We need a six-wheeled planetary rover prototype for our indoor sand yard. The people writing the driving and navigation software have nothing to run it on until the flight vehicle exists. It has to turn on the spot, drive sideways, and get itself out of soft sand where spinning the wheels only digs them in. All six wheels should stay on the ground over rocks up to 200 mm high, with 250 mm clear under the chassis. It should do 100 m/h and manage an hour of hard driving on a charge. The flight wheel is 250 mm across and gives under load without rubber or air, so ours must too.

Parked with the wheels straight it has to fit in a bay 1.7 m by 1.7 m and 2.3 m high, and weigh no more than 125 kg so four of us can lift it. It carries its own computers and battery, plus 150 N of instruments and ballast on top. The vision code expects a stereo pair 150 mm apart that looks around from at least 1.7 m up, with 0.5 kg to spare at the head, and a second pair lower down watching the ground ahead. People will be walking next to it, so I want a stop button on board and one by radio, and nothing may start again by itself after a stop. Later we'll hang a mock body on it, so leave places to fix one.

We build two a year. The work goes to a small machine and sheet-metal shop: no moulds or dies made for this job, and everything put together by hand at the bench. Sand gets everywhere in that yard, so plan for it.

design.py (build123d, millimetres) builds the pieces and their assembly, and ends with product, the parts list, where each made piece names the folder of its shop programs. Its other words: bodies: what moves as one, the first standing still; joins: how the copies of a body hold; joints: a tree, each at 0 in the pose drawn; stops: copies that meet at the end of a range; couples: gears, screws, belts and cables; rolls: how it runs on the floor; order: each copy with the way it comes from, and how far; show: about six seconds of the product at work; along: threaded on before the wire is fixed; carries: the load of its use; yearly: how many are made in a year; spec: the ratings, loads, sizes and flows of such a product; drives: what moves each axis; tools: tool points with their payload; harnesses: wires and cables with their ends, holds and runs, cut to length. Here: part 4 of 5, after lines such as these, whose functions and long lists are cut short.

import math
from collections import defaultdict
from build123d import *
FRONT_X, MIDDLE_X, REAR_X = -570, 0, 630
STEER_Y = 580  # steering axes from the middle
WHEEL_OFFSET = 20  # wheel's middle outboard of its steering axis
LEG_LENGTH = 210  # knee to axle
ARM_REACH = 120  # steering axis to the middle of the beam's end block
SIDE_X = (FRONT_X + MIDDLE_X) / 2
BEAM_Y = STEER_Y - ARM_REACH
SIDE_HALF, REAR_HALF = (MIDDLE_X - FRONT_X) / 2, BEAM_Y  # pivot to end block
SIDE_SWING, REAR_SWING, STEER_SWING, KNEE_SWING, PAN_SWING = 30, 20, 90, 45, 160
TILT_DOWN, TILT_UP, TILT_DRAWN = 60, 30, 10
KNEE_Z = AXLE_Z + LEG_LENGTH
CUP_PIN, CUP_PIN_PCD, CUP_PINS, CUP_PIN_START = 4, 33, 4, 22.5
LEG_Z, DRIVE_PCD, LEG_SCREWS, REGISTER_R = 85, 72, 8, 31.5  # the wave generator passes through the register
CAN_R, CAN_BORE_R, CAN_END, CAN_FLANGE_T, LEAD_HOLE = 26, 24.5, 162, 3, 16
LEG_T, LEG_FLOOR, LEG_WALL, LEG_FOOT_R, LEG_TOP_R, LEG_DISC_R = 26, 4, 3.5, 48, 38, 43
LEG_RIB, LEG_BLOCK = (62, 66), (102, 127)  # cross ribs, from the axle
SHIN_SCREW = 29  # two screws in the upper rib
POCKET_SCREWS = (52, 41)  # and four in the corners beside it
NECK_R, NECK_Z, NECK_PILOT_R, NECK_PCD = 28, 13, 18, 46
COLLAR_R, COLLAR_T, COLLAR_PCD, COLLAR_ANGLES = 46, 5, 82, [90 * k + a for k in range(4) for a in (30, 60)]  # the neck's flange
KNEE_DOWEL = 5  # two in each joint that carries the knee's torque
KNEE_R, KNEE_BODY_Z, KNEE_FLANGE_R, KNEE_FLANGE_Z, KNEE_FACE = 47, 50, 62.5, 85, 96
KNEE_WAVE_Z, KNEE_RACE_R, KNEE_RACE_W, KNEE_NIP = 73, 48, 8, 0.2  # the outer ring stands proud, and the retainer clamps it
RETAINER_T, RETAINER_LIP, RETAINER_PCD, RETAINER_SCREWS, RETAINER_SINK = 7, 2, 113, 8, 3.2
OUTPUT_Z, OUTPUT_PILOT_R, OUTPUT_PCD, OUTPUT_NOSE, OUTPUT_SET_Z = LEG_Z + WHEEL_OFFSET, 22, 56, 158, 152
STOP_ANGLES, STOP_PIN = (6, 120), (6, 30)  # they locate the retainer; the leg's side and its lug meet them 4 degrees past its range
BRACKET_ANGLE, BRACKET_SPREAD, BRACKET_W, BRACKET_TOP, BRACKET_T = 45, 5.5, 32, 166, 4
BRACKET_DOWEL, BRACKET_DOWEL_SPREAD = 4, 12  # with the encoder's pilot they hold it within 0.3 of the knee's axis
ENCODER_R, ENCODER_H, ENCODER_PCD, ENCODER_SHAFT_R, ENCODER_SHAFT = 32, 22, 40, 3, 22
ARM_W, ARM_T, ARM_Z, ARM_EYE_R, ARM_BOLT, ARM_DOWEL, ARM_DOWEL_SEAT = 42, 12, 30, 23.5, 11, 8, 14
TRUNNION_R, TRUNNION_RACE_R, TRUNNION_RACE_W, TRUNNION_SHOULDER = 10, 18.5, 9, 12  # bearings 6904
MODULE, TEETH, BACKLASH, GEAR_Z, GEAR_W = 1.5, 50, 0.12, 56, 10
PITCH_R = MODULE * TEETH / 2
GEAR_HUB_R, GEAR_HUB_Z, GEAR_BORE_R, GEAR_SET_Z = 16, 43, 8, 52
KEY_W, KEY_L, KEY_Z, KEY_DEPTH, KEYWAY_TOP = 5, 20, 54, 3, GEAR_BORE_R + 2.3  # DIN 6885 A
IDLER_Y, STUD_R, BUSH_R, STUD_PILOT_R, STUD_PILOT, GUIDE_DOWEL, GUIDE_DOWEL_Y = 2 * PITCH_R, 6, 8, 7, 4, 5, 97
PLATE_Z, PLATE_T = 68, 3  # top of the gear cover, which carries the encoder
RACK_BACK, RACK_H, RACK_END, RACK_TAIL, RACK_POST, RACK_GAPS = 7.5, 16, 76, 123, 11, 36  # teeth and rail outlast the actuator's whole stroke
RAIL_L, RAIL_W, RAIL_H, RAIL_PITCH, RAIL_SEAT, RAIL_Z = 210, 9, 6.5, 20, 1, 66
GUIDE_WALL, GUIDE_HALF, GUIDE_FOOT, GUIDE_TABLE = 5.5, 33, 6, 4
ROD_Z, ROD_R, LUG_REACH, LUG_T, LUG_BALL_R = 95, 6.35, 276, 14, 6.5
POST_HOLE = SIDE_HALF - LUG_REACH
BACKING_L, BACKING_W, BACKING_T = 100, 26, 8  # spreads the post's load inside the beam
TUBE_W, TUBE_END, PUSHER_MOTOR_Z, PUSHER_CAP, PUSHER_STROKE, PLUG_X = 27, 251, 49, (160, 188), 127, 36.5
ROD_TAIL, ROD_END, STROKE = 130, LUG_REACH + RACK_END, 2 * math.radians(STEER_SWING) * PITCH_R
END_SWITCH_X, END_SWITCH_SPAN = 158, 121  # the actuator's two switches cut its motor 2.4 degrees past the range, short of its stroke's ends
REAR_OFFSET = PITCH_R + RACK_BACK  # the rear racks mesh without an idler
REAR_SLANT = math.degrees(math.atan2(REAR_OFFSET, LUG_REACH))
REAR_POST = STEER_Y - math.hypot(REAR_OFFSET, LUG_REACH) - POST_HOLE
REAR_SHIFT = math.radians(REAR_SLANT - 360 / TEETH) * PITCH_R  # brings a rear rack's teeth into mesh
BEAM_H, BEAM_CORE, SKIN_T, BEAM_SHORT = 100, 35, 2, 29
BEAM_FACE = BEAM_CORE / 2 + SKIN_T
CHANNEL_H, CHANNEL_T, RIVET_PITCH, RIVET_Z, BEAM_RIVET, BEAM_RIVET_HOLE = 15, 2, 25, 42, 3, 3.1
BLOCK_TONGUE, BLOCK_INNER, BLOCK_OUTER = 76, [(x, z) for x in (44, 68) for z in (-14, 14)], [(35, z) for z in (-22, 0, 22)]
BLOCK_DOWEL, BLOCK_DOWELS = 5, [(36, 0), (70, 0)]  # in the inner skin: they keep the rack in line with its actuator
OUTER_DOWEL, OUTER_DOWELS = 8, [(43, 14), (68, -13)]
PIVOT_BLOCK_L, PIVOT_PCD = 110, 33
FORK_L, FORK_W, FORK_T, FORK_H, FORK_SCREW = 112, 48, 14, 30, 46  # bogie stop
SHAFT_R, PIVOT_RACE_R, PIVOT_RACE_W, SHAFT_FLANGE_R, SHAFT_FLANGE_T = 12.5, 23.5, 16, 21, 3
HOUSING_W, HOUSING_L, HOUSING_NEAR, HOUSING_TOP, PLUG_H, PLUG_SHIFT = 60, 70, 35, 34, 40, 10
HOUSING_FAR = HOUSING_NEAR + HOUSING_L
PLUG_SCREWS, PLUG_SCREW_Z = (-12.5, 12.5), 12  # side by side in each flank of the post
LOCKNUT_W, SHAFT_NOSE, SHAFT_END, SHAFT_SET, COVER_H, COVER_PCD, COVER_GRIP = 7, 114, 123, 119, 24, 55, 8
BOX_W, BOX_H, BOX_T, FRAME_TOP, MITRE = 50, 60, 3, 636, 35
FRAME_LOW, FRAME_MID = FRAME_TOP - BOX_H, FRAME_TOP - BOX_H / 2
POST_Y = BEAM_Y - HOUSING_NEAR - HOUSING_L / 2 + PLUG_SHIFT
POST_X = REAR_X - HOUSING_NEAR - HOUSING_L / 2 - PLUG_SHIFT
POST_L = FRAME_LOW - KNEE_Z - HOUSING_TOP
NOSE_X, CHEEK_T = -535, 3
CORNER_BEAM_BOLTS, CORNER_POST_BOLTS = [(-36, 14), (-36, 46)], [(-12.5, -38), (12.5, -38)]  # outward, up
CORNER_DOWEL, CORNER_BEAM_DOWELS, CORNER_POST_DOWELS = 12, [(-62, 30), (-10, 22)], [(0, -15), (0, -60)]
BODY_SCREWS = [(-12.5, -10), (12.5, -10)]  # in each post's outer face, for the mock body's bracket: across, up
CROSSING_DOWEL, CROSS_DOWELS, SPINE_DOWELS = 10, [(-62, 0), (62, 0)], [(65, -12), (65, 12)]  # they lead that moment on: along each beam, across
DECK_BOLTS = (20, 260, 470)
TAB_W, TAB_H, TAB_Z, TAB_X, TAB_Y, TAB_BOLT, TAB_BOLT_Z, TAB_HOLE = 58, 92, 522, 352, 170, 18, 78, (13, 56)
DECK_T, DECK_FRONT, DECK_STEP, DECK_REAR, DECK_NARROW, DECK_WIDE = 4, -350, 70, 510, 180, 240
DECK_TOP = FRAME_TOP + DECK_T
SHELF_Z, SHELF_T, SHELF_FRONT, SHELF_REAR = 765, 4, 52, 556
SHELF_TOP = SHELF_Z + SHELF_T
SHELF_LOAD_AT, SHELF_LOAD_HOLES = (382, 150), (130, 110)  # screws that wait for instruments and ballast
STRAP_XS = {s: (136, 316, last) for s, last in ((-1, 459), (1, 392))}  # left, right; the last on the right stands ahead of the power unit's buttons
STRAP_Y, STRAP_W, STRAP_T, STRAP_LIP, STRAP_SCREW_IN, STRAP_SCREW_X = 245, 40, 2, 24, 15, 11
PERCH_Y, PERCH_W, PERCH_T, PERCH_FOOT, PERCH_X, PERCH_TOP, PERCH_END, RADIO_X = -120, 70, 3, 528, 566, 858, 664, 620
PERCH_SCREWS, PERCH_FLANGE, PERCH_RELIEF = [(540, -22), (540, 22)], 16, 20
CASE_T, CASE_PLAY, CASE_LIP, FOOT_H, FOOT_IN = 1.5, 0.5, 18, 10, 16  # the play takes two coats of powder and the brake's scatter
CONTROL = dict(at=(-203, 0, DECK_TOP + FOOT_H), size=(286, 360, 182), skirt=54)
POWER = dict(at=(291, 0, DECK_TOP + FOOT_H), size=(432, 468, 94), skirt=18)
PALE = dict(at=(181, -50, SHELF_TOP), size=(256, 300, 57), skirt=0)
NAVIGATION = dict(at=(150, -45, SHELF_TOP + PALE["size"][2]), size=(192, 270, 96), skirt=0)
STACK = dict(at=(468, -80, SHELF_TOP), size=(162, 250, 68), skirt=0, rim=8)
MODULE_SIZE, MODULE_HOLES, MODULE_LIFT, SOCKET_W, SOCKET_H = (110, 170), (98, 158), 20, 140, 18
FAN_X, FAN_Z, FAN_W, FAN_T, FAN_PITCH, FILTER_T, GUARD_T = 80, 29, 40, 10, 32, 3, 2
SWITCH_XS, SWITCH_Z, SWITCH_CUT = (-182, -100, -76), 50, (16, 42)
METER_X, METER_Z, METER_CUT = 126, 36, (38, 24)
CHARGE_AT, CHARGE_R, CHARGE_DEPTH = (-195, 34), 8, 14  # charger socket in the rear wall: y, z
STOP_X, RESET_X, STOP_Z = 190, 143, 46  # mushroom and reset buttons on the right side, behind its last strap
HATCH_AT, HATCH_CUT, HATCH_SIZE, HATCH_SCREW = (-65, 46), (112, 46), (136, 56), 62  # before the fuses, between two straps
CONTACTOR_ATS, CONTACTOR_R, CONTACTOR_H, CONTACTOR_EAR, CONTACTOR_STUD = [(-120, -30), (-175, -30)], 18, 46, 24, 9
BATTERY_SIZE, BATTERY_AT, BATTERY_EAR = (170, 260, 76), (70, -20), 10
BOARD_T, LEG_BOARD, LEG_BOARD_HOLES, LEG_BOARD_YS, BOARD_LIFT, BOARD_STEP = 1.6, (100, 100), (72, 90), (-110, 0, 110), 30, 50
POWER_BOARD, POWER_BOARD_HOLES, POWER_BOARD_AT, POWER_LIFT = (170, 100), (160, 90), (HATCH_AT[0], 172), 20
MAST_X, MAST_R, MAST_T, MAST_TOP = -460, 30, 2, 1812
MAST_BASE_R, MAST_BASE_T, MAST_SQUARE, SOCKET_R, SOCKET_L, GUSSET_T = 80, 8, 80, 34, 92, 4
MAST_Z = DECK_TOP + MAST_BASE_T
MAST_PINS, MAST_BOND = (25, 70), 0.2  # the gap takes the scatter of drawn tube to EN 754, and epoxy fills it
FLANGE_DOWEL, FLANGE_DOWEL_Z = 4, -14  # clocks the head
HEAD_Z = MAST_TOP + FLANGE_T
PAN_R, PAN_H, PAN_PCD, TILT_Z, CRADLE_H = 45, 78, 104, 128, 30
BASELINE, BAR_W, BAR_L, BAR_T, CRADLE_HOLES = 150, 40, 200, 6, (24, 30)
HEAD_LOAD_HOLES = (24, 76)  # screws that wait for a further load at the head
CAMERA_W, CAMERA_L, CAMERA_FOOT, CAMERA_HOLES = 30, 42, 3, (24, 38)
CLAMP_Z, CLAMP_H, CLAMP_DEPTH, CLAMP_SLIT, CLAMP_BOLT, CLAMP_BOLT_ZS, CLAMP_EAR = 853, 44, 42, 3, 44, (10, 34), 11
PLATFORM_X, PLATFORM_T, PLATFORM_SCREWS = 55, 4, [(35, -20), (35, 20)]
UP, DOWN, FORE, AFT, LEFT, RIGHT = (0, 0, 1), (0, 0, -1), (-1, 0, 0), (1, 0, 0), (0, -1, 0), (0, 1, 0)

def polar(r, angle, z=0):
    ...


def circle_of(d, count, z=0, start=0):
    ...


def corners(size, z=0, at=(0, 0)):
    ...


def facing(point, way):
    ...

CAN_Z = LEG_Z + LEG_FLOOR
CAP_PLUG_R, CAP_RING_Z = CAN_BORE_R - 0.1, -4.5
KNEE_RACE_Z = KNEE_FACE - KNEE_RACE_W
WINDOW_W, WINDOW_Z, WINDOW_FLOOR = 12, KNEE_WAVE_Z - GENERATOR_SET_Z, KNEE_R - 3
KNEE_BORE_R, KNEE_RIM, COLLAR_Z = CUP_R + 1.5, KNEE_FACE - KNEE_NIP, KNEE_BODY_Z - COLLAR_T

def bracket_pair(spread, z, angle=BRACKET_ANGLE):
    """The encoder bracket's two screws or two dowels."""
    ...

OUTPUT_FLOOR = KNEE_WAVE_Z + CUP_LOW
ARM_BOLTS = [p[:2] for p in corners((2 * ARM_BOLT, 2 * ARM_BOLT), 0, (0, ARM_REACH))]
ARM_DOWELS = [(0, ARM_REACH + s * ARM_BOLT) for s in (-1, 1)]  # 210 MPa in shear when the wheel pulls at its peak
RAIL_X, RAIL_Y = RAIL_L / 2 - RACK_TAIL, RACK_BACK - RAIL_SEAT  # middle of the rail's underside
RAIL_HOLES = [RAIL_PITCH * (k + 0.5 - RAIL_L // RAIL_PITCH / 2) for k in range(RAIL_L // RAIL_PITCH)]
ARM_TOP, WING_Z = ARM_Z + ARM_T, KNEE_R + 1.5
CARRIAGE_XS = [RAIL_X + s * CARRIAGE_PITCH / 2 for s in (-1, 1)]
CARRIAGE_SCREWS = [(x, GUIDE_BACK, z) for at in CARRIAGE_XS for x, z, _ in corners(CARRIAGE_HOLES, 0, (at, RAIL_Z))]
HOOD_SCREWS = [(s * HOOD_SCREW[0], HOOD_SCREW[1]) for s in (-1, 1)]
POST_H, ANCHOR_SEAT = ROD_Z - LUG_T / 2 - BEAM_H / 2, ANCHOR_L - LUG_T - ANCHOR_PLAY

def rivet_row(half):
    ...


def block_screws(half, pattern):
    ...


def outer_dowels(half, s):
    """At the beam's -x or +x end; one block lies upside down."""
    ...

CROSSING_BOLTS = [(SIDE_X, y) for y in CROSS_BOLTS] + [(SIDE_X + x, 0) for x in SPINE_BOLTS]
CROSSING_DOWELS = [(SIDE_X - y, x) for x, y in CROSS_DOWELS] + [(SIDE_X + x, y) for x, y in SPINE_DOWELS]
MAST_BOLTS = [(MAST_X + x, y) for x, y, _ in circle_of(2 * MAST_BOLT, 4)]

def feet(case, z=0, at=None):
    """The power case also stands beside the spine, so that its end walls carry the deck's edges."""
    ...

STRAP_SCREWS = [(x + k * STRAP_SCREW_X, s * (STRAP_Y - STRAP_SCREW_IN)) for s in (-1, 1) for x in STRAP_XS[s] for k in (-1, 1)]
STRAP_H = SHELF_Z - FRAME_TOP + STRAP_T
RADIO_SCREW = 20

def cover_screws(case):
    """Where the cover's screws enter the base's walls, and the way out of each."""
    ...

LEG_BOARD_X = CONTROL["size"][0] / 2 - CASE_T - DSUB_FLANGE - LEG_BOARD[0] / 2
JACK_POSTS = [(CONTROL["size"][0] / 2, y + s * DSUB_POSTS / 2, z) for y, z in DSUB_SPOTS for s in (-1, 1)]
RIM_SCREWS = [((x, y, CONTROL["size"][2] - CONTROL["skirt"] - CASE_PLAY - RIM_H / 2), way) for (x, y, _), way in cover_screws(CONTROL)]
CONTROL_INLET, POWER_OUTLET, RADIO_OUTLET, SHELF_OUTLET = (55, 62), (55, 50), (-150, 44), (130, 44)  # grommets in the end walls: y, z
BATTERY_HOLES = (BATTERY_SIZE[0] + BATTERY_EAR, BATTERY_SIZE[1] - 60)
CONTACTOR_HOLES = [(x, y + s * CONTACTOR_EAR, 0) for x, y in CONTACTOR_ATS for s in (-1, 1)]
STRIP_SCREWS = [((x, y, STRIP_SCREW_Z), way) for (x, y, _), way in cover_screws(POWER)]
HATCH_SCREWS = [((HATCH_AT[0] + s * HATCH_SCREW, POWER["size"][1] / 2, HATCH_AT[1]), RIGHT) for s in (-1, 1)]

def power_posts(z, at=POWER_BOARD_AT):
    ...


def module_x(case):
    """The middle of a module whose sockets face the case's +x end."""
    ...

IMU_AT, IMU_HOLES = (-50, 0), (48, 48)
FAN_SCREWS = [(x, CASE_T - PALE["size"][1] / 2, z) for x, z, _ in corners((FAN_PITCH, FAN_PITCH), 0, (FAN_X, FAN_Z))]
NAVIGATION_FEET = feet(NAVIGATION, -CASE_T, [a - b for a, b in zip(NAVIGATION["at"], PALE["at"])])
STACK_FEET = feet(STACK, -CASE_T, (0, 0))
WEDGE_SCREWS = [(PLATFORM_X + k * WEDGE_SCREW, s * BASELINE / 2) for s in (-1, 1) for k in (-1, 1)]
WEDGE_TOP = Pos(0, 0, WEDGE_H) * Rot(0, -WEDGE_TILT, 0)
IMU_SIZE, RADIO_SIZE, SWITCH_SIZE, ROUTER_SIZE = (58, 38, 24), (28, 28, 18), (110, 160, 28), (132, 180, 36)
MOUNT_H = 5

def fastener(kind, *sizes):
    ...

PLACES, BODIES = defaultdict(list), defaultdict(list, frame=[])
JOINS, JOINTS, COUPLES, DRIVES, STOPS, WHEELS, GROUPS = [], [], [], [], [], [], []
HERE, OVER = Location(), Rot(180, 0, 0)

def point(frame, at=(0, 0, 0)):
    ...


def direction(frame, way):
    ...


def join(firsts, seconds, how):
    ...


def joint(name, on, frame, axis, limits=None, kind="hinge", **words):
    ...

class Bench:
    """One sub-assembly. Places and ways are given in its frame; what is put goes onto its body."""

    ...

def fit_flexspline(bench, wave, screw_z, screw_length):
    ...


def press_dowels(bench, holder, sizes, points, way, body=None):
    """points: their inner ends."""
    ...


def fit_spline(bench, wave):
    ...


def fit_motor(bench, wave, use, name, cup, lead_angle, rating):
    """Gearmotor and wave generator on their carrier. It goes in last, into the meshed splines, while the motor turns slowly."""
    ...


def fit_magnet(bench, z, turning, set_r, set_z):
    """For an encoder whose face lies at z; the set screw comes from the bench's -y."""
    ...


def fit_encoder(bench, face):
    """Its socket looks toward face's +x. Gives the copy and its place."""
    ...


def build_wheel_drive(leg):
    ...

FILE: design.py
def build_leg(leg):
    steer, knee = f"{leg['name']} steering", f"{leg['name']} knee"
    wave = Pos(0, 0, KNEE_WAVE_Z) * OVER
    joint(knee, steer, leg["knee"], LEFT, [-KNEE_SWING, KNEE_SWING])
    output = Bench(f"{knee} output", knee, leg["knee"])
    flange = output.put("Knee output")
    press_dowels(output, flange, (CUP_PIN, 12), circle_of(CUP_PIN_PCD, CUP_PINS, OUTPUT_FLOOR + 7.5, CUP_PIN_START), DOWN)
    press_dowels(output, flange, (KNEE_DOWEL, 12), circle_of(OUTPUT_PCD, 2, OUTPUT_Z + LEG_FLOOR - 12), UP)
    cup = fit_flexspline(output, wave, KNEE_WAVE_Z - OUTPUT_Z - LEG_FLOOR, 25)
    output.bearing("Knee", Pos(0, 0, KNEE_RACE_Z), UP, steer, knee, 80)

    carrier = Bench(f"{knee} motor", steer, leg["knee"])
    neck = carrier.put("Knee neck")
    press_dowels(carrier, neck, (KNEE_DOWEL, 20), circle_of(NECK_PCD, 2, NECK_Z + 10), DOWN)
    leg["yoke"] = carrier.put("Yoke", Rot(-90, 0, 0), DOWN)
    carrier.fasten("Cap screw", (5, 35), circle_of(NECK_PCD, 4, -NECK_Z, 45), DOWN)
    fit_magnet(carrier.on(steer, leg["station"]), PLATE_Z + PLATE_T, steer, 10, GEAR_SET_Z)
    # The wheel's pull asks 130 N m of the knee at its rating and 182 at its peak; the brake holds 480.
    leg["knee motor"] = fit_motor(carrier, wave, "Knee", knee, cup, -90 * leg["loop"], {"rated": 135, "peak": 185, "speed": 5.6, "brake": True})

    bench = Bench(f"{leg['name']} leg", steer, leg["knee"])
    housing = bench.put("Knee housing")
    press_dowels(bench, housing, (KNEE_DOWEL, 12), circle_of(COLLAR_PCD, 2, COLLAR_Z + 12, 90), DOWN)
    fit_spline(bench, wave)
    for way in (AFT, FORE):
        bench.fasten("Button screw", (4, 6), [(way[0] * WINDOW_FLOOR, 0, WINDOW_Z)], way)
    bench.fit(output, UP, 50)
    join(bench.put("Stop pin", [Pos(*polar(RETAINER_PCD / 2, a, KNEE_FLANGE_Z)) for a in STOP_ANGLES]), housing, "press")
    cover = Bench(f"{knee} retainer", steer, leg["knee"] * Pos(0, 0, KNEE_FACE))
    retainer = cover.put("Knee retainer")
    press_dowels(cover, retainer, (BRACKET_DOWEL, 12), bracket_pair(BRACKET_DOWEL_SPREAD, 0.5), UP)
    bench.fit(cover, UP, 80)
    bench.fasten("Cap screw", (3, 12), circle_of(RETAINER_PCD, RETAINER_SCREWS, KNEE_FACE + RETAINER_T - RETAINER_SINK, 22.5), UP)
    bench.put("Seal ring", Pos(0, 0, KNEE_FACE), travel=80, body=knee)
    join(bench.put("Lip seal", Pos(0, 0, KNEE_FACE + RETAINER_LIP), travel=80), retainer, "press")
    bench.fit(carrier, DOWN, 30)
    bench.fasten("Cap screw", (4, 12), [polar(COLLAR_PCD / 2, a, COLLAR_Z) for a in COLLAR_ANGLES], DOWN)
    leg["leg"] = bench.put("Leg", Pos(0, -LEG_LENGTH, OUTPUT_Z), body=knee)[0]
    bench.fasten("Cap screw", (4, 12), circle_of(OUTPUT_PCD, LEG_SCREWS, OUTPUT_Z + LEG_FLOOR, 22.5), UP, knee)
    foot = bench.on(knee, leg["axle"])
    foot.fasten("Button screw", (4, 6), [(s * SHIN_SCREW, sum(LEG_BLOCK) / 2, LEG_Z + LEG_T) for s in (-1, 1)], UP)
    foot.fasten("Cap screw", (4, 6), corners(POCKET_SCREWS, CAN_Z, (0, sum(LEG_BLOCK) / 2)), UP)
    drive, motor, sleeve = build_wheel_drive(leg)
    foot.fit(drive, DOWN, 60)
    foot.fit(motor, UP, 150)
    foot.fasten("Cap screw", (4, 16), circle_of(DRIVE_PCD, LEG_SCREWS, CAN_Z + CAN_FLANGE_T, 22.5), UP)
    plug = Bench(f"{leg['name']} cap", knee, leg["axle"] * Pos(0, 0, CAN_END))
    cap = plug.put("Drive cap")
    join(plug.put("Cap ring", Pos(0, 0, CAP_RING_Z), DOWN, 10), cap + sleeve, "press")  # its friction holds the cap, which pulls off by hand
    foot.fit(plug, UP, 20)
    bench.put("Encoder bracket", Rot(0, 0, BRACKET_ANGLE), travel=70)
    bench.fasten("Cap screw", (4, 25), bracket_pair(BRACKET_SPREAD, KNEE_FLANGE_Z), DOWN)
    fit_magnet(bench, BRACKET_TOP, knee, 10, OUTPUT_SET_Z)
    leg["knee encoder"] = fit_encoder(bench, Pos(0, 0, BRACKET_TOP) * Rot(0, 0, 90 + 90 * leg["loop"]))
    return bench


def build_rack(rod, bogie, frame, side):
    """The rack with its rail, and the carriages slid on over its tail."""
    bench = Bench(f"{rod} rack", rod, frame)
    rack = bench.put("Right rack" if side > 0 else "Left rack")
    seat = bench.on(rod, frame * Pos(0, side * RAIL_Y, RAIL_Z) * Rot(-90 * side, 0, 0))
    seat.put("Rack rail", Pos(RAIL_X, 0, 0), UP, 20)
    seat.fasten("Cap screw", (3, 8), [(RAIL_X + x, 0, RAIL_H - 3.5) for x in RAIL_HOLES], UP)
    for x in CARRIAGE_XS[::-1]:
        seat.put("Rack carriage", Pos(x, 0, 0), FORE, 150, bogie)
    return bench, rack


def fit_leg(bogie, leg, end_block):
    """Arms, leg, gears, rack, actuator and encoder at one end of a beam."""
    name, rear = leg["name"], leg["rear"]
    steer, idler, rod = f"{name} steering", f"{name} idler", f"{name} rod"
    side = leg["hand"] if rear else leg["free"]
    bench = bogie.on(bogie.body, leg["station"])
    bolts = lambda z: [(x, y, z) for x, y in ARM_BOLTS]
    joint(steer, bogie.body, leg["station"], UP, [-STEER_SWING, STEER_SWING])
    for s, length in ((-1, 24), (1, 24 if rear else 32)):
        press_dowels(bench, [end_block], (ARM_DOWEL, length), [(x, y, s * (ARM_Z - ARM_DOWEL_SEAT)) for x, y in ARM_DOWELS], (0, 0, s))
    bench.put("Lower arm", Pos(0, 0, -ARM_Z) * Rot(0, 180, 0), DOWN, 30)
    bench.fasten("Cap screw", (6, 25), bolts(-ARM_TOP), DOWN)
    module = build_leg(leg)
    join(module.on(steer, leg["station"]).bearing("Steering", Pos(0, 0, -ARM_Z - TRUNNION_RACE_W), [(0, 0, -14), (0, 120, 0)], bogie.body, steer)[1:], leg["yoke"], "press")
    bench.fit(module, UP, 20)

    upper = Bench(f"{name} upper arm", bogie.body, leg["station"])
    upper.put("Upper arm", Pos(0, 0, ARM_Z))
    upper.bearing("Steering", Pos(0, 0, ARM_Z), DOWN, bogie.body, steer)
    if rear:
        press_dowels(upper, upper.put("Left rear guide" if side > 0 else "Right rear guide"), (GUIDE_DOWEL, 20), [(0, GUIDE_DOWEL_Y, ARM_TOP + 10)], DOWN)
    else:
        upper.put("Idler stud", Pos(0, IDLER_Y, 0))
    upper.fasten("Cap screw", (6, 20), [(0, IDLER_Y, ARM_Z)], DOWN)
    bench.fit(upper, UP, 60)
    if rear:
        driver, hood = steer, Rot(0, 0, side * (REAR_SLANT - 90))
        line, shift = Rot(0, 0, side * REAR_SLANT - 90) * Pos(0, side * REAR_OFFSET, 0), Pos(REAR_SHIFT, 0, 0)
        bench.fasten("Cap screw", (6, 25), bolts(ARM_TOP), UP)
    else:
        driver, hood = idler, HERE
        line, shift = Pos(0, ARM_REACH, 0) * Rot(0, 0, 90 - 90 * side), HERE
        bench.put("Right side guide" if side > 0 else "Left side guide", HERE, UP, 40)
        bench.fasten("Cap screw", (6, 30), bolts(ARM_TOP + GUIDE_FOOT), UP)
    bench.put("Key", HERE, RIGHT, 8, steer)
    along = bench.on(bogie.body, leg["station"] * line)
    slide, rack = build_rack(rod, bogie.body, along.frame * shift, side)
    bench.fit(slide, UP, 40)
    along.on(bogie.body, slide.frame).fasten("Cap screw", (3, 8), [(x, side * y, z) for x, y, z in CARRIAGE_SCREWS], (0, side, 0))
    gear = bench.put("Steering gear", Rot(0, 0, 90), body=steer)
    bench.fasten("Set screw", (4, 6), [(0, GEAR_BORE_R - KEY_DEPTH + KEY_W + 6, GEAR_SET_Z)], RIGHT, steer)
    if not rear:
        wheel = Bench(idler, idler, leg["station"] * Pos(0, IDLER_Y, 0))
        pinion, gear = gear, wheel.put("Idler gear")
        join(wheel.put("Idler bush", Pos(0, 0, GEAR_Z - 0.05)), gear, "press")
        bench.fit(wheel, UP, 30)
        joint(idler, bogie.body, wheel.frame, UP)
        COUPLES.append({"follows": idler, "drive": steer, "ratio": -1, "between": [gear[0], pinion[0]]})
    cover = bench.on(bogie.body, leg["station"] * hood)
    cover.put("Rear gear cover" if rear else "Side gear cover", HERE, UP, 40)
    cover.fasten("Button screw", (3, 20), [(x, y + IDLER_Y * (not rear), PLATE_Z + PLATE_T) for x, y in HOOD_SCREWS], UP)
    if not rear:
        cover.fasten("Button screw", (6, 12), [(0, IDLER_Y, PLATE_Z + PLATE_T)], UP)
    leg["steering encoder"] = fit_encoder(bench, Pos(0, 0, PLATE_Z + PLATE_T) * Rot(0, 0, 90 + side * (90 + REAR_SLANT * rear)))
    lug = Pos(-LUG_REACH, 0, ROD_Z)
    inward = -side if rear else side  # the side that faces the frame
    lead = Pos(0, 0, PUSHER_MOTOR_Z) * Rot(90 - 90 * inward, 0, 0) * Pos(0, 0, -PUSHER_MOTOR_Z)
    switches = [Pos(END_SWITCH_X + s * END_SWITCH_SPAN / 2, inward * TUBE_W / 2, 0) * Rot(-90 * inward, 0, 0) for s in (-1, 1)]
    pusher = along.step([along.copy("Actuator body", lug), along.copy("Actuator motor plate", lug), along.copy("Actuator encoder", lug * lead),
                         along.copy("Actuator rod", shift * lug, rod), along.copy("Actuator eye", lug), along.copy("Actuator plug", lug * Pos(PLUG_X, 0, 0) * Rot(0, 0, 90 - 90 * inward)),
                         *(along.copy("Actuator switch", lug * place) for place in switches)], UP, 60)
    along.put("Anchor screw", lug * Pos(0, 0, -LUG_T / 2 - ANCHOR_SEAT), UP, 110)
    along.put(fastener("Button screw", 6, 25), shift * facing((RACK_END + RACK_POST, 0, ROD_Z), AFT), AFT, 30, rod)
    joint(rod, bogie.body, along.frame * Pos(0, 0, ROD_Z), direction(along.frame, AFT), [-round(STROKE / 2, 1), round(STROKE / 2, 1)], "slide")
    COUPLES.append({"follows": rod, "drive": driver, "ratio": -side * math.radians(PITCH_R), "between": [rack[0], gear[0]]})
    # Carriages, two meshes and the idler's bush take a tenth of the push: 30 N m asks 890 N. There is no brake; the lead screw locks itself
    DRIVES.append({"joint": steer, "by": [pusher[0], pusher[3]], "rated": 30, "peak": 57, "speed": 15, "brake": True})
    leg.update(tube=pusher[0], actuator=pusher[2], lug=along.frame * lug, inward=inward)


LEGS = []


def new_leg(row, x, side):
    """hand: +1 where the station's x points to the rear; free: the x side of the station that no beam is on; loop: that of the motor leads."""
    station = Pos(x, side * STEER_Y, KNEE_Z) * Rot(0, 0, 90 + 90 * side)
    knee = station * Rot(90, 0, 0)
    LEGS.append({"name": f"{row} {'left' if side < 0 else 'right'}", "rear": row == "rear", "hand": -side, "free": side if row == "front" else -side,
                 "loop": -side if row == "middle" else side, "station": station, "knee": knee, "axle": knee * Pos(0, -LEG_LENGTH, WHEEL_OFFSET)})
    return LEGS[-1]


def build_bogie(name, frame, kind, half, posts, legs):
    """frame: x along the beam, -y its outer face; legs from -x to +x."""
    bench = Bench(name, name, frame)
    upright, shaft = Rot(90, 0, 0), bench.on(name, frame * Rot(90, 0, 0))
    top = bench.put(f"{kind} channel", Pos(0, 0, BEAM_H / 2) * OVER)
    outer = bench.put(f"{kind} outer skin", Pos(0, -BEAM_CORE / 2, 0) * upright, LEFT)
    skin = bench.put(f"{kind} inner skin", Pos(0, BEAM_FACE, 0) * upright, RIGHT)

    def rivet_on(channel, z):
        for s, way, face in ((-1, LEFT, outer), (1, RIGHT, skin)):
            join(bench.fasten("Rivet", (BEAM_RIVET, SKIN_T + CHANNEL_T), [(x, s * BEAM_FACE, z) for x in rivet_row(half)], way), face + channel, "stake")

    rivet_on(top, RIVET_Z)
    bench.put("Actuator post", [Pos(x, 0, BEAM_H / 2) for x in posts])
    under = BEAM_H / 2 - CHANNEL_T - BACKING_T
    bench.put("Post backing", [Pos(x, 0, under) for x in posts], DOWN, BEAM_H)
    bench.put(fastener("Cap screw", 6, 20), [facing((x + s * POST_HOLE, 0, under), DOWN) for x in posts for s in (-1, 1)], DOWN, BEAM_H + 20)
    bench.put("Pivot block", upright, DOWN, BEAM_H)
    rivet_on(bench.put(f"{kind} channel", Pos(0, 0, -BEAM_H / 2), DOWN), -RIVET_Z)  # bucked by a bar through the open ends
    ends = [bench.put("End block", Pos(s * half, 0, 0) * Rot(0, 90 - 90 * s, 0), (s, 0, 0))[0] for s in (-1, 1)]
    for s, end in zip((-1, 1), ends):
        press_dowels(bench, [end], (BLOCK_DOWEL, 12), [(s * (half - x), BEAM_FACE - 11.5, z) for x, z in BLOCK_DOWELS], RIGHT)
        press_dowels(bench, [end], (OUTER_DOWEL, 16), [(x, 15.5 - BEAM_FACE, z) for x, z in outer_dowels(half, s)], LEFT)
    bench.fasten("Cap screw", (5, 12), [(x, BEAM_FACE, z) for x, z in block_screws(half, BLOCK_INNER)], RIGHT)
    bench.fasten("Button screw", (3, 8), [(x, -BEAM_FACE, z) for x, z in block_screws(half, BLOCK_OUTER)], LEFT)
    shaft.put("Pivot shaft", travel=150)
    shaft.fasten("Button screw", (4, 16), circle_of(PIVOT_PCD, 4, BEAM_FACE + SHAFT_FLANGE_T, 45), UP)
    bench.put(f"{kind} stop", Pos(0, BEAM_FACE, 0) * Rot(-90, 0, 0), RIGHT, 110)
    bench.fasten("Cap screw", (6, 45), [(s * FORK_SCREW, BEAM_FACE + FORK_H, 0) for s in (-1, 1)], RIGHT)
    for leg, end in zip(legs, ends):
        leg.update(bogie=name, beam=frame, skin=skin[0], end=end)
        fit_leg(bench, leg, end)
    return bench


SIDE_POSTS = [Pos(SIDE_X, s * POST_Y, 0) * Rot(0, 0, 90 * s) for s in (-1, 1)]  # x points to the bogie
POSTS = [*SIDE_POSTS, Pos(POST_X, 0, 0)]


def through_bolts(bench, d, length, points, way, grip):
    bench.fasten("Cap screw", (d, length), points, way)
    bench.put(fastener("Nut", d), [facing(Vector(p) - Vector(way) * grip, -Vector(way)) for p in points], -Vector(way), length - grip + 2)


def crush_tubes(bench, spots, side):
    """At each (x, z) of a box section along x, put in from its -y or +y side."""
    bench.put("Short crush tube", [facing((x, side * BOX_W / 2, z), (0, -side, 0)) for x, z in spots], (0, side, 0))


def build_frame(rover):
    cross = rover.put("Cross beam", Pos(SIDE_X, 0, FRAME_MID) * Rot(0, 0, 90))
    spine = rover.put("Spine", Pos(0, 0, FRAME_MID), AFT)
    rover.put("Nose", Pos(0, 0, FRAME_MID), FORE)
    outside = BOX_W / 2 + CHEEK_T
    for number, (frame, beam) in enumerate(zip(POSTS, (cross, cross, spine)), 1):
        corner, upright = rover.on("frame", frame), Bench(f"post {number}", "frame", frame)
        post = upright.put("Post", Pos(0, 0, FRAME_LOW - POST_L))
        for y, z in BODY_SCREWS:
            upright.put(fastener("Nut", 5), facing((BOX_W / 2 - BOX_T, y, FRAME_LOW + z), FORE), UP, 20)
            upright.fasten("Cap screw", (5, 12), [(BOX_W / 2, y, FRAME_LOW + z)], AFT)
        for bench, holder, spots in ((upright, post, CORNER_POST_DOWELS), (corner, beam, CORNER_BEAM_DOWELS)):
            press_dowels(bench, holder, (CORNER_DOWEL, 60), [(x, 30, FRAME_LOW + z) for x, z in spots], LEFT)
        corner.fit(upright, DOWN, 60)
        crush_tubes(corner, [(x, FRAME_LOW + z) for x, z in CORNER_POST_BOLTS], -1)
        crush_tubes(corner, [(x, FRAME_LOW + z) for x, z in CORNER_BEAM_BOLTS], 1 if frame is POSTS[0] else -1)
        corner.put("Cheek plate", Pos(0, -BOX_W / 2, FRAME_LOW) * Rot(90, 0, 0), LEFT)
        corner.put("Cheek plate", Pos(0, outside, FRAME_LOW) * Rot(90, 0, 0), RIGHT)
        through_bolts(corner, 5, 65, [(x, -outside, FRAME_LOW + z) for x, z in CORNER_BEAM_BOLTS + CORNER_POST_BOLTS], LEFT, 2 * outside)
        corner.put("Pivot housing", Pos(0, 0, KNEE_Z) * Rot(0, 0, 90 if frame is POSTS[2] else -90) * Pos(0, -PLUG_SHIFT, 0), DOWN)
        for s, way in ((-1, LEFT), (1, RIGHT)):
            corner.fasten("Button screw", (6, 12), [(x, s * BOX_W / 2, KNEE_Z + HOUSING_TOP + PLUG_SCREW_Z) for x in PLUG_SCREWS], way)
    for frame in (Pos(TAB_X, 0, 0), *(Pos(SIDE_X, s * TAB_Y, 0) * Rot(0, 0, 90) for s in (-1, 1))):
        tab = rover.on("frame", frame)
        crush_tubes(tab, [(s * TAB_BOLT, TAB_Z + TAB_BOLT_Z) for s in (-1, 1)], -1)
        tab.put("Body tab", Pos(0, -BOX_W / 2, TAB_Z) * Rot(90, 0, 0), LEFT)
        through_bolts(tab, 5, 60, [(s * TAB_BOLT, -outside, TAB_Z + TAB_BOLT_Z) for s in (-1, 1)], LEFT, BOX_W + CHEEK_T)
    rover.put("Long crush tube", [Pos(x, y, FRAME_LOW + BOX_T) for x, y in CROSSING_BOLTS + MAST_BOLTS[::2] + [(x, 0) for x in DECK_BOLTS]])
    for beam, spots in ((cross, CROSSING_DOWELS[:2]), (spine, CROSSING_DOWELS[2:])):
        press_dowels(rover, beam, (CROSSING_DOWEL, 70), [(x, y, FRAME_MID - 35) for x, y in spots], UP)
    rover.put("Deck", Pos(0, 0, FRAME_TOP))
    rover.put("Crossing plate", Pos(SIDE_X, 0, FRAME_LOW - CHEEK_T), DOWN)
    through_bolts(rover, 6, 80, [(x, y, DECK_TOP) for x, y in CROSSING_BOLTS], UP, DECK_T + BOX_H + CHEEK_T)
    through_bolts(rover, 6, 80, [(x, 0, DECK_TOP) for x in DECK_BOLTS], UP, DECK_T + BOX_H)


def fit_bogie(rover, name, frame, kind, half, posts, legs, swing):
    pivot = rover.on("frame", frame * Rot(90, 0, 0))
    joint(name, "frame", frame, direction(frame, RIGHT), [-swing, swing], holds_by="load")  # passive: uneven ground under its two wheels sets it
    pivot.bearing("Pivot", Pos(0, 0, -HOUSING_NEAR - PIVOT_RACE_W), UP, "frame", name)
    pivot.fit(build_bogie(name, frame, kind, half, posts, legs), UP, 120)
    pivot.put("Bearing spacer", Pos(0, 0, PIVOT_RACE_W - HOUSING_FAR), DOWN, 90, name)
    pivot.bearing("Pivot", Pos(0, 0, -HOUSING_FAR), DOWN, "frame", name)
    inner = pivot.on("frame", pivot.frame * Pos(0, 0, -HOUSING_FAR) * Rot(0, 180, 0))
    inner.put("Locknut", body=name)
    inner.put("Pivot cover")
    inner.put(fastener("Cap screw", 3, 16), [Pos(*p) for p in circle_of(COVER_PCD, 4, COVER_GRIP, 45)])
    fit_magnet(inner, COVER_H, name, 32, SHAFT_SET - HOUSING_FAR)
    legs[0]["pivot encoder"] = fit_encoder(inner, Pos(0, 0, COVER_H) * Rot(0, 0, 45))
    fork, housing = f"{kind} stop-{len(PLACES[f'{kind} stop'])}", f"Pivot housing-{len(PLACES['Pivot cover'])}"
    STOPS.extend({"joint": name, "at": at, "between": [fork, housing]} for at in (-swing, swing))


def press_nuts(bench, sheet, d, points, way):
    join(bench.fasten("Clinch nut", (d,), points, way), sheet, "press")


def open_case(name, piece, case, frame):
    box = Bench(name, "frame", frame)
    base = box.put(piece)
    for at, way in cover_screws(case):
        press_nuts(box, base, 3, [Vector(at) - Vector(way) * CASE_T], -Vector(way))
    return box, base


def fit_cover(bench, piece, case, nuts=()):
    """nuts: for the case that stands on it."""
    height = case["size"][2]
    if nuts:
        lid = Bench(f"{piece.lower()} {len(PLACES[piece]) + 1}", "frame", bench.frame * Pos(0, 0, height))
        cover = lid.put(piece)
        press_nuts(lid, cover, 3, nuts, DOWN)
        bench.fit(lid, UP, height)
    else:
        cover = bench.put(piece, Pos(0, 0, height), travel=height)
    for way in sorted({way for _, way in cover_screws(case)}):
        bench.fasten("Button screw", (3, 6), [Vector(at) + Vector(way) * (CASE_T + CASE_PLAY) for at, w in cover_screws(case) if w == way], way)
    return cover


def press_standoffs(bench, base, points, length):
    join(bench.put(fastener("Standoff", 3, length), [Pos(*p) for p in points], DOWN, length + 2), base, "press")


def fit_leg_boards(box, z):
    """The jack screws draw each board to the wall before it is screwed down."""
    for y in LEG_BOARD_YS:
        card = Bench(f"leg board {len(PLACES['Leg board']) + 1}", "frame", box.frame * Pos(LEG_BOARD_X, y, z))
        board = card.put("Leg board")
        join(card.put("Leg socket", travel=20), board, "solder")
        box.fit(card, [(-15, 0, 0), (0, 0, 150)], 150)
    box.put("Jack screw", [facing(p, AFT) for p in JACK_POSTS if 0 < p[2] - z < BOARD_STEP], AFT, 10)


def fit_controller(rover):
    box, base = open_case("controller", "Controller case", CONTROL, Pos(*CONTROL["at"]))
    holes = lambda z: [p for y in LEG_BOARD_YS for p in corners(LEG_BOARD_HOLES, z, (LEG_BOARD_X, y))]
    press_standoffs(box, base, holes(0), BOARD_LIFT)
    for (_, y, z), way in RIM_SCREWS[::2]:
        box.put("Controller rim", Plane((0, y, z), AFT, way).location, way)
        box.fasten("Button screw", (3, 6), [Vector(at) - Vector(way) * CASE_T for at, w in RIM_SCREWS if w == way], -Vector(way))
    join(box.put("Grommet", facing((CONTROL["size"][0] / 2, *CONTROL_INLET), FORE), AFT, 10), base, "snap")
    upper = BOARD_LIFT + BOARD_T + BOARD_STEP
    fit_leg_boards(box, BOARD_LIFT)
    box.put("Board pillar", [Pos(*p) for p in holes(BOARD_LIFT + BOARD_T)])
    fit_leg_boards(box, upper)
    box.fasten("Button screw", (3, 6), holes(upper + BOARD_T), UP)
    rover.put("Case foot", [Pos(*p) for p in feet(CONTROL, DECK_TOP)])
    rover.fit(box, UP, 60)
    rover.fasten("Button screw", (4, 16), feet(CONTROL, CONTROL["at"][2] + CASE_T), UP)
    return rover.on("frame", box.frame)

def fit_power(rover):
    """It is screwed on from below: unplugged, it slides out to the rear under the shelf."""
    length, width, _ = POWER["size"]
    box, base = open_case("power unit", "Power case", POWER, Pos(*POWER["at"]))
    press_standoffs(box, base, power_posts(0), POWER_LIFT)
    press_nuts(box, base, 4, corners(BATTERY_HOLES, 0, BATTERY_AT) + CONTACTOR_HOLES, DOWN)
    for at, way in STRIP_SCREWS + HATCH_SCREWS:
        press_nuts(box, base, 3, [Vector(at) - Vector(way) * CASE_T], -Vector(way))
    for s, way in ((-1, LEFT), (1, RIGHT)):
        box.put("Case strip", Rot(0, 0, 90 + 90 * s) * Pos(0, -width / 2, 0) * Rot(90, 0, 0), way)
        box.fasten("Button screw", (3, 6), [Vector(at) + Vector(way) * CASE_T for at, w in STRIP_SCREWS if w == way], way)
    for x, y, _ in feet(POWER, 0, (0, 0)):
        box.put("Threaded foot", Pos(x, y, -FOOT_H), DOWN)
        box.fasten("Button screw", (4, 6), [(x, y, CASE_T)], UP)
    join(box.put("Grommet", facing((-length / 2, *POWER_OUTLET), AFT), FORE, 10), base, "snap")
    join(box.put("Grommet", [facing((length / 2, *at), FORE) for at in (RADIO_OUTLET, SHELF_OUTLET)], AFT, 10), base, "snap")
    box.put("Power board", Pos(*POWER_BOARD_AT, POWER_LIFT), travel=100)
    box.fasten("Button screw", (3, 6), power_posts(POWER_LIFT + BOARD_T), UP)
    box.put("Battery", Pos(*BATTERY_AT, CASE_T), travel=100)
    box.fasten("Button screw", (4, 8), corners(BATTERY_HOLES, CASE_T + 3, BATTERY_AT), UP)
    box.put("Contactor", [Pos(x, y, CASE_T) for x, y in CONTACTOR_ATS], travel=100)
    box.fasten("Button screw", (4, 8), [(x, y, CASE_T + 3) for x, y, _ in CONTACTOR_HOLES], UP)
    for piece, x in zip(("Main breaker", "Breaker", "Breaker"), SWITCH_XS):
        join(box.put(piece, Pos(x, -width / 2, SWITCH_Z) * Rot(90, 0, 0), LEFT), base, "snap")
    join(box.put("Meter", Pos(METER_X, -width / 2, METER_Z) * Rot(90, 0, 0), LEFT), base, "snap")
    for piece, x in (("Stop button", STOP_X), ("Reset button", RESET_X)):
        box.put(piece, facing((x, width / 2, STOP_Z), RIGHT), RIGHT)
        box.put(f"{piece} nut", facing((x, width / 2 - CASE_T, STOP_Z), LEFT), [(0, -50, 0), (0, 0, 80)])
    box.put("Charge socket", facing((length / 2, *CHARGE_AT), AFT), AFT)
    box.put("Charge socket nut", facing((length / 2 - CASE_T, *CHARGE_AT), FORE), [(-20, 0, 0), (0, 0, 80)])
    box.put("Fuse hatch", Pos(HATCH_AT[0], width / 2, HATCH_AT[1]) * Rot(-90, 0, 0), RIGHT)
    box.fasten("Button screw", (3, 6), [Vector(at) + Vector(way) * CASE_T for at, way in HATCH_SCREWS], RIGHT)
    rover.fit(box, UP, 60)
    rover.fasten("Button screw", (4, 8), feet(POWER, FRAME_TOP), DOWN)
    return rover.on("frame", box.frame)


def fit_shelf(rover):
    middle = FRAME_TOP - STRAP_T + STRAP_H / 2
    for s, way in ((-1, LEFT), (1, RIGHT)):
        for x in STRAP_XS[s]:
            bench = Bench(f"strap {len(PLACES['Strap']) + 1}", "frame", Pos(x, s * STRAP_Y, middle) * Rot(0, 0, 90 - 90 * s) * Rot(90, 0, 0))
            press_nuts(bench, bench.put("Strap"), 4, [(k * STRAP_SCREW_X, STRAP_H / 2 - STRAP_T, STRAP_SCREW_IN) for k in (-1, 1)], LEFT)
            rover.fit(bench, way, 60)
    rover.fasten("Button screw", (4, 6), [(x, y, FRAME_TOP - STRAP_T) for x, y in STRAP_SCREWS], DOWN)
    shelf = Bench("shelf", "frame", HERE)
    shelf.put("Shelf", Pos(0, 0, SHELF_Z))
    shelf.fasten("Button screw", (4, 6), corners(SHELF_LOAD_HOLES, SHELF_TOP, SHELF_LOAD_AT), UP)
    shelf.put("Rear bracket", Pos(PERCH_X, PERCH_Y, SHELF_Z - PERCH_T), AFT)
    shelf.fasten("Button screw", (4, 8), [(x, PERCH_Y + y, SHELF_Z - PERCH_T) for x, y in PERCH_SCREWS], DOWN)
    shelf.put("Radio stop", Pos(RADIO_X, PERCH_Y, PERCH_TOP))
    shelf.fasten("Button screw", (3, 6), [(RADIO_X, PERCH_Y + s * RADIO_SCREW, PERCH_TOP + 3) for s in (-1, 1)], UP)
    rover.fit(shelf, UP, 60)
    rover.fasten("Button screw", (4, 8), [(x, y, SHELF_TOP) for x, y in STRAP_SCREWS], UP)


def fit_module(rover, kind, module, case, frame, nuts=(), piece=None):
    box, base = open_case(module.lower(), piece or f"{kind} case", case, frame)
    press_standoffs(box, base, corners(MODULE_HOLES, 0, (module_x(case), 0)), MODULE_LIFT)
    box.put(module, Pos(module_x(case), 0, MODULE_LIFT), travel=100)
    box.fasten("Button screw", (3, 6), corners(MODULE_HOLES, MODULE_LIFT + BOARD_T, (module_x(case), 0)), UP)
    if case is PALE:
        press_nuts(box, base, 3, corners(IMU_HOLES, 0, IMU_AT), DOWN)
        press_nuts(box, base, 3, FAN_SCREWS, RIGHT)
        box.put("Inertial unit", Pos(*IMU_AT, CASE_T))
        box.fasten("Button screw", (3, 8), corners(IMU_HOLES, CASE_T + 3, IMU_AT), UP)
        fan = box.on("frame", frame * Pos(FAN_X, -PALE["size"][1] / 2, FAN_Z) * Rot(90, 0, 0))
        fan.put("Fan")
        fan.put("Fan filter", Pos(0, 0, FAN_T))
        fan.put("Fan guard", Pos(0, 0, FAN_T + FILTER_T))
        fan.fasten("Cap screw", (3, 20), corners((FAN_PITCH, FAN_PITCH), FAN_T + FILTER_T + GUARD_T), UP)
    rover.fit(box, UP, 100)
    on_top = rover.on("frame", frame)
    on_top.fasten("Button screw", (3, 6), feet(case, CASE_T, (0, 0)), UP)
    return fit_cover(on_top, f"{kind} cover", case, nuts)


STACK_FRAMES = [Pos(*STACK["at"]) * Pos(0, 0, k * STACK["size"][2]) * Rot(0, 0, 180) for k in (0, 1)]
SWITCH_AT = (459, -110, SHELF_TOP + 2 * STACK["size"][2])
ROUTER_AT = (460, -100, SWITCH_AT[2] + SWITCH_SIZE[2])


def fit_computers(rover):
    fit_module(rover, "Stack", "Converter", STACK, STACK_FRAMES[0], STACK_FEET)
    cover = fit_module(rover, "Stack", "Locomotion computer", STACK, STACK_FRAMES[1], STACK_FEET, "Upper stack case")
    fit_module(rover, "Interface", "Head controller", PALE, Pos(*PALE["at"]), NAVIGATION_FEET)
    fit_module(rover, "Navigation", "Navigation computer", NAVIGATION, Pos(*NAVIGATION["at"]))
    switch = rover.put("Network switch", Pos(*SWITCH_AT))
    join(switch, cover, "glue")  # switch and router sit on adhesive hook tape and pull off
    join(rover.put("Router", Pos(*ROUTER_AT)), switch, "glue")


HEAD = Pos(MAST_X, 0, HEAD_Z)
CRADLE = HEAD * Pos(0, 0, TILT_Z) * Rot(0, -TILT_DRAWN, 0)


def fit_camera(bench):
    bench.put("Camera")
    bench.fasten("Cap screw", (3, 8), corners(CAMERA_HOLES, CAMERA_FOOT), UP)


def fit_mast(rover):
    foot = Bench("mast foot", "frame", Pos(MAST_X, 0, MAST_Z))
    base, socket = foot.put("Mast base", Pos(0, 0, -MAST_BASE_T)), foot.put("Mast socket")
    join(socket, base, "weld")  # TIG fillets
    for a in (45, 135, 225, 315):
        join(foot.put("Mast gusset", Rot(0, 0, a) * Pos(SOCKET_R, GUSSET_T / 2, 0) * Rot(90, 0, 0), polar(1, a)), base + socket, "weld")
    rover.fit(foot, UP, 60)
    through_bolts(rover, 6, 80, [(x, y, MAST_Z) for x, y in MAST_BOLTS[::2]], UP, MAST_Z - FRAME_LOW)
    through_bolts(rover, 6, 20, [(x, y, MAST_Z) for x, y in MAST_BOLTS[1::2]], UP, MAST_Z - FRAME_TOP)
    mast = rover.on("frame", Pos(MAST_X, 0, 0))
    tube = mast.put("Mast tube", Pos(0, 0, MAST_Z), travel=110)
    join(tube, socket, "glue")  # epoxy; the cross bolts clock it and hold it while that cures
    through_bolts(mast, 6, 80, [(0, -SOCKET_R, MAST_Z + z) for z in MAST_PINS], LEFT, 2 * SOCKET_R)
    join(mast.put("Mast clamp", Pos(0, 0, CLAMP_Z), travel=MAST_TOP - CLAMP_Z + 10), tube, "clamp")
    through_bolts(mast, 5, 30, [(-CLAMP_EAR, CLAMP_BOLT, CLAMP_Z + z) for z in CLAMP_BOLT_ZS], FORE, 2 * CLAMP_EAR)
    low = mast.on("frame", mast.frame * Pos(0, 0, CLAMP_Z + CLAMP_H))
    low.put("Camera platform", HERE, AFT)
    low.fasten("Cap screw", (4, 12), [(x, y, PLATFORM_T) for x, y in PLATFORM_SCREWS], UP)
    wedges = [Pos(PLATFORM_X, s * BASELINE / 2, PLATFORM_T) for s in (-1, 1)]
    low.put("Camera wedge", wedges)
    low.fasten("Cap screw", (4, 10), [(x, y, 0) for x, y in WEDGE_SCREWS], DOWN)
    for wedge in wedges:
        fit_camera(low.on("frame", low.frame * wedge * WEDGE_TOP))
    flange = mast.put("Mast flange", Pos(0, 0, MAST_TOP))
    join(flange, tube, "glue")  # epoxy
    press_dowels(mast, flange, (FLANGE_DOWEL, 12), [(0, SOCKET_R - 12, MAST_TOP + FLANGE_DOWEL_Z)], RIGHT)
    rover.step([rover.copy("Pan base", HEAD), rover.copy("Pan yoke", HEAD, "pan"), rover.copy("Tilt cradle", CRADLE, "tilt")], UP, 40)
    mast.fasten("Cap screw", (4, 12), circle_of(PAN_PCD, 4, HEAD_Z + 5, 45), UP)
    bar = rover.on("tilt", CRADLE * Pos(0, 0, CRADLE_H))
    bar.put("Camera bar")
    bar.fasten("Cap screw", (4, 10), corners(CRADLE_HOLES, BAR_T), UP)
    bar.fasten("Button screw", (4, 6), corners(HEAD_LOAD_HOLES, BAR_T), UP)
    for s in (-1, 1):
        fit_camera(bar.on("tilt", bar.frame * Pos(0, s * BASELINE / 2, BAR_T)))
    joint("pan", "frame", HEAD, UP, [-PAN_SWING, PAN_SWING])
    joint("tilt", "pan", CRADLE, RIGHT, [TILT_DRAWN - TILT_DOWN, TILT_DRAWN + TILT_UP])
    for name, by in (("pan", ["Pan base-1", "Pan yoke-1"]), ("tilt", ["Pan yoke-1", "Tilt cradle-1"])):
        DRIVES.append({"joint": name, "by": by, "rated": 2, "peak": 4, "speed": 60, "brake": True})  # no brake; the worms lock themselves


ROVER = Bench("rover", "frame", HERE)
build_frame(ROVER)
fit_bogie(ROVER, "left bogie", Pos(SIDE_X, -BEAM_Y, KNEE_Z), "Side", SIDE_HALF, (0,),
          [new_leg("front", FRONT_X, -1), new_leg("middle", MIDDLE_X, -1)], SIDE_SWING)
fit_bogie(ROVER, "right bogie", Pos(SIDE_X, BEAM_Y, KNEE_Z) * Rot(0, 0, 180), "Side", SIDE_HALF, (0,),
          [new_leg("middle", MIDDLE_X, 1), new_leg("front", FRONT_X, 1)], SIDE_SWING)
fit_bogie(ROVER, "rear bogie", Pos(REAR_X, 0, KNEE_Z) * Rot(0, 0, 90), "Rear", REAR_HALF, (-REAR_POST, REAR_POST),
          [new_leg("rear", REAR_X, -1), new_leg("rear", REAR_X, 1)], REAR_SWING)
fit_mast(ROVER)
CONTROLLER, POWER_UNIT = fit_controller(ROVER), fit_power(ROVER)


# ---------------------------------------------------------------- wiring
def motor_pins(axis, first):
    return {first: f"{axis}_M1", first + 1: f"{axis}_M2", first + 19: "+5V", first + 20: "GND", first + 2: f"{axis}_A", first + 21: f"{axis}_B"}


def encoder_pins(axis, first):
    return {first + 19: "+5V", first + 20: "GND", first: f"{axis}_POS"}


LEG_PINS = {"wheel motor": motor_pins("WHEEL", 1), "knee motor": {**motor_pins("KNEE", 5), 8: "BRAKE_FEED", 27: "BRAKE"}, "actuator": motor_pins("STEER", 10),
            "knee encoder": encoder_pins("KNEE", 13), "steering encoder": encoder_pins("STEER", 15), "pivot encoder": encoder_pins("BOGIE", 17)}
BUS_PINS, BUS_ORDER = ["VM", "CANH", "GND", "CANL", "CANH", "CANL"], (3, 6, 5, 2, 1, 4)  # CAN goes in and out, from board to board
VOLTS, MOTOR_AMPS, LEG_AMPS, DRIVE_AMPS, PACK_AMPS = 25.6, {"WHEEL": 1.6, "KNEE": 1.9, "STEER": 1.9}, 5.7, 35, 39  # with every bridge at its limit
POWER_PINS = {"J1": ["GND", "BAT"], "J2": ["BAT", "DRIVE"], "J3": [*(f"VM{k}" for k in range(1, 7)), "CANH", *["GND"] * 6, "CANL"], "J4": ["AUX", "+24V"],
              "J5": ["GND", "CANH", "+24V", "HEAD", "CANL", "GND"], "J6": ["CTRL", "CTRL", "STOP1", "LOOP", "GND", "STOP1", "STOP2", "RESET"],
              "J7": ["CTRL", "STOP2", "GND", "STOP3"], "J8": ["CHARGER", "GND", "STOP3", "LOOP"], "J9": ["GND", "CHARGE"],
              "J10": ["COIL", "GND", "RESET", "CHECK"], "J11": ["COIL", "GND", "CHECK", "ARMED"]}
POWER_PLUGS = {"J1": (-8, -37), "J2": (-34, -40), "J3": (-33, 8), "J4": (8, -38), "J5": (64, 12), "J6": (24, -39), "J7": (68, -8), "J8": (66, -26),
               "J9": (50, -42), "J10": (-66, -38), "J11": (-78, -28)}  # pin 1

# Supply rails and what hangs on them
#   BAT    25.6 V, 39 A at most: battery, 40 A main breaker, 6 mm2, power board J1
#   DRIVE  25.6 V, 35 A at most: from J2 through two contactors in series and back
#   VM1-6  25.6 V, 5.7 A each, fused 7.5 A off DRIVE: J3, a pair of wires to each leg board, with CAN
#          each leg board feeds by its D-sub 37, the bogie's trunk and the leg's harness: wheel motor (U3), knee motor (U4), steering actuator (U5),
#          limited to 1.6, 1.9 and 1.9 A, the knee brake (Q1, fused 0.3 A), and at 5 V the motor, knee, steering and bogie encoders
#   HEAD   25.6 V, 1 A, fused 3 A off DRIVE, switched with the contactors by relay K2: J5, shelf harness, head controller, pan-tilt unit
#   +24V   25.6 V, 3 A, fused 7.5 A off BAT, second breaker: J5, shelf harness, converter
#   +12V   converter, 5 A: navigation computer (its fan, inertial unit, four cameras), locomotion computer (CAN), switch, router
#   CTRL   25.6 V, 0.3 A, fused 2 A off BAT: meter, radio stop, and the stop loop: third breaker, mushroom button, radio contact, charge socket
#   LOOP   the loop's end. The reset button, through both contactors' mirror contacts, precharges DRIVE to 22 V and offers its feed
#          to relay K1, which pulls in once DRIVE has been up for half a second, holds itself, and feeds the coils of the contactors and K2.
#          An open loop drops all four until the next reset; a welded contactor or a short on DRIVE bars the reset.
#   CHARGE 29.2 V, 5 A: rear socket, J8, diode, 7.5 A fuse, J9, the pack's own charge lead; it feeds nothing behind the main breaker
HARNESSES = []
SIGNAL_COLOURS = {"+5V": "red", "GND": "black", "FEED": "orange", "BRAKE": "brown", "M1": "red", "M2": "blue", "A": "white", "B": "grey", "POS": "white"}


def stick_mount(on, frame, at, normal, along):
    body = next(name for name, copies in BODIES.items() if on in copies)
    place = frame * Plane(origin=at, x_dir=along, z_dir=normal).location
    mount = ROVER.on(body, place).put("Tie mount", travel=12)
    join(mount, [on], "glue")
    return mount[0], place


class Loom:
    """One harness. Places are given in a frame; the free lengths follow from the points that a run is led through."""

    def __init__(self, name):
        self.words = {"name": name, "ends": {}, "holds": {}, "runs": [], "wires": [], "cables": []}
        self.spots = {}
        HARNESSES.append(self.words)

    def spot(self, key, frame, at, way, stands=0):
        self.spots[key] = (Vector(point(frame, at)) + Vector(direction(frame, way)) * stands, Vector(direction(frame, way)))
        return key

    def end(self, key, on, by, frame, at, out, stands=0, row=None, **words):
        self.words["ends"][key] = {**({"on": on} if on else {}), "by": by, "at": point(frame, at), "out": direction(frame, out), **({"row": direction(frame, row)} if row else {}), **words}
        return self.spot(key, frame, at, out, stands)

    def socket(self, key, board, number, ref, at, out, stands, **words):
        """at: the socket's mouth, in the board's frame."""
        self.words["ends"][key] = {"board": f"{board}-{number}", "ref": ref, **words}
        return self.spot(key, PLACES[board][number - 1], at, out, stands)

    def pair(self, key, other, on, by, frame, at, out, stands, row, **words):
        """An inline plug pair with another harness; out: the way this one's wires leave it."""
        for loom, mate, s in ((self, other, 1), (other, self, -1)):
            loom.end(key, on, by, frame, at, Vector(out) * s, stands, row, mates=f"{mate.words['name']}.{key}", **words)
        return key

    def hold(self, key, frame, at, along, **words):
        self.words["holds"][key] = {"at": point(frame, at), "along": direction(frame, Vector(along).normalized()), **words}
        return self.spot(key, frame, at, along)

    def mount(self, key, on, frame, at, normal, along, bundle, **words):
        """Sticks a tie mount on a face and ties a bundle of that diameter to it."""
        mount, place = stick_mount(on, frame, at, normal, along)
        return self.hold(key, place, (0, 0, MOUNT_H + bundle / 2), AFT, tie=mount, **words)

    def run(self, start, *rest, cover=None, slack=1):
        *points, stop = rest
        path = [self.spots[start][0], *map(Vector, points), self.spots[stop][0]]
        leaving = [way if key in self.words["ends"] or way.dot(toward - at) > 0 else -way
                   for key, toward in ((start, path[1]), (stop, path[-2])) for at, way in [self.spots[key]]]
        length = Edge.make_spline(path, tangents=[leaving[0].normalized(), -leaving[1].normalized()]).length
        self.words["runs"].append({"via": [start, math.ceil(round(length, 3)) + slack, *map(list, points), stop], **({"cover": cover} if cover else {})})

    def wire(self, net, start, stop, kind, amps=0.1):
        self.words["wires"].append([net, start, stop, kind, amps])

    def cable(self, kind, start, stop, cores=(), **words):
        cores = [[net, str(first), str(second), colour, amps] for net, first, second, colour, amps in cores]
        self.words["cables"].append({"kind": kind, "from": start, "to": stop, **({"cores": cores} if cores else {}), **words})


def encoder_plug(loom, key, encoder):
    copy, place = encoder
    return loom.end(key, copy, "CLIK-Mate 4", place, (ENCODER_R + 3, 0, ENCODER_H / 2), AFT, 4, RIGHT, keyed="each reaches only its own")
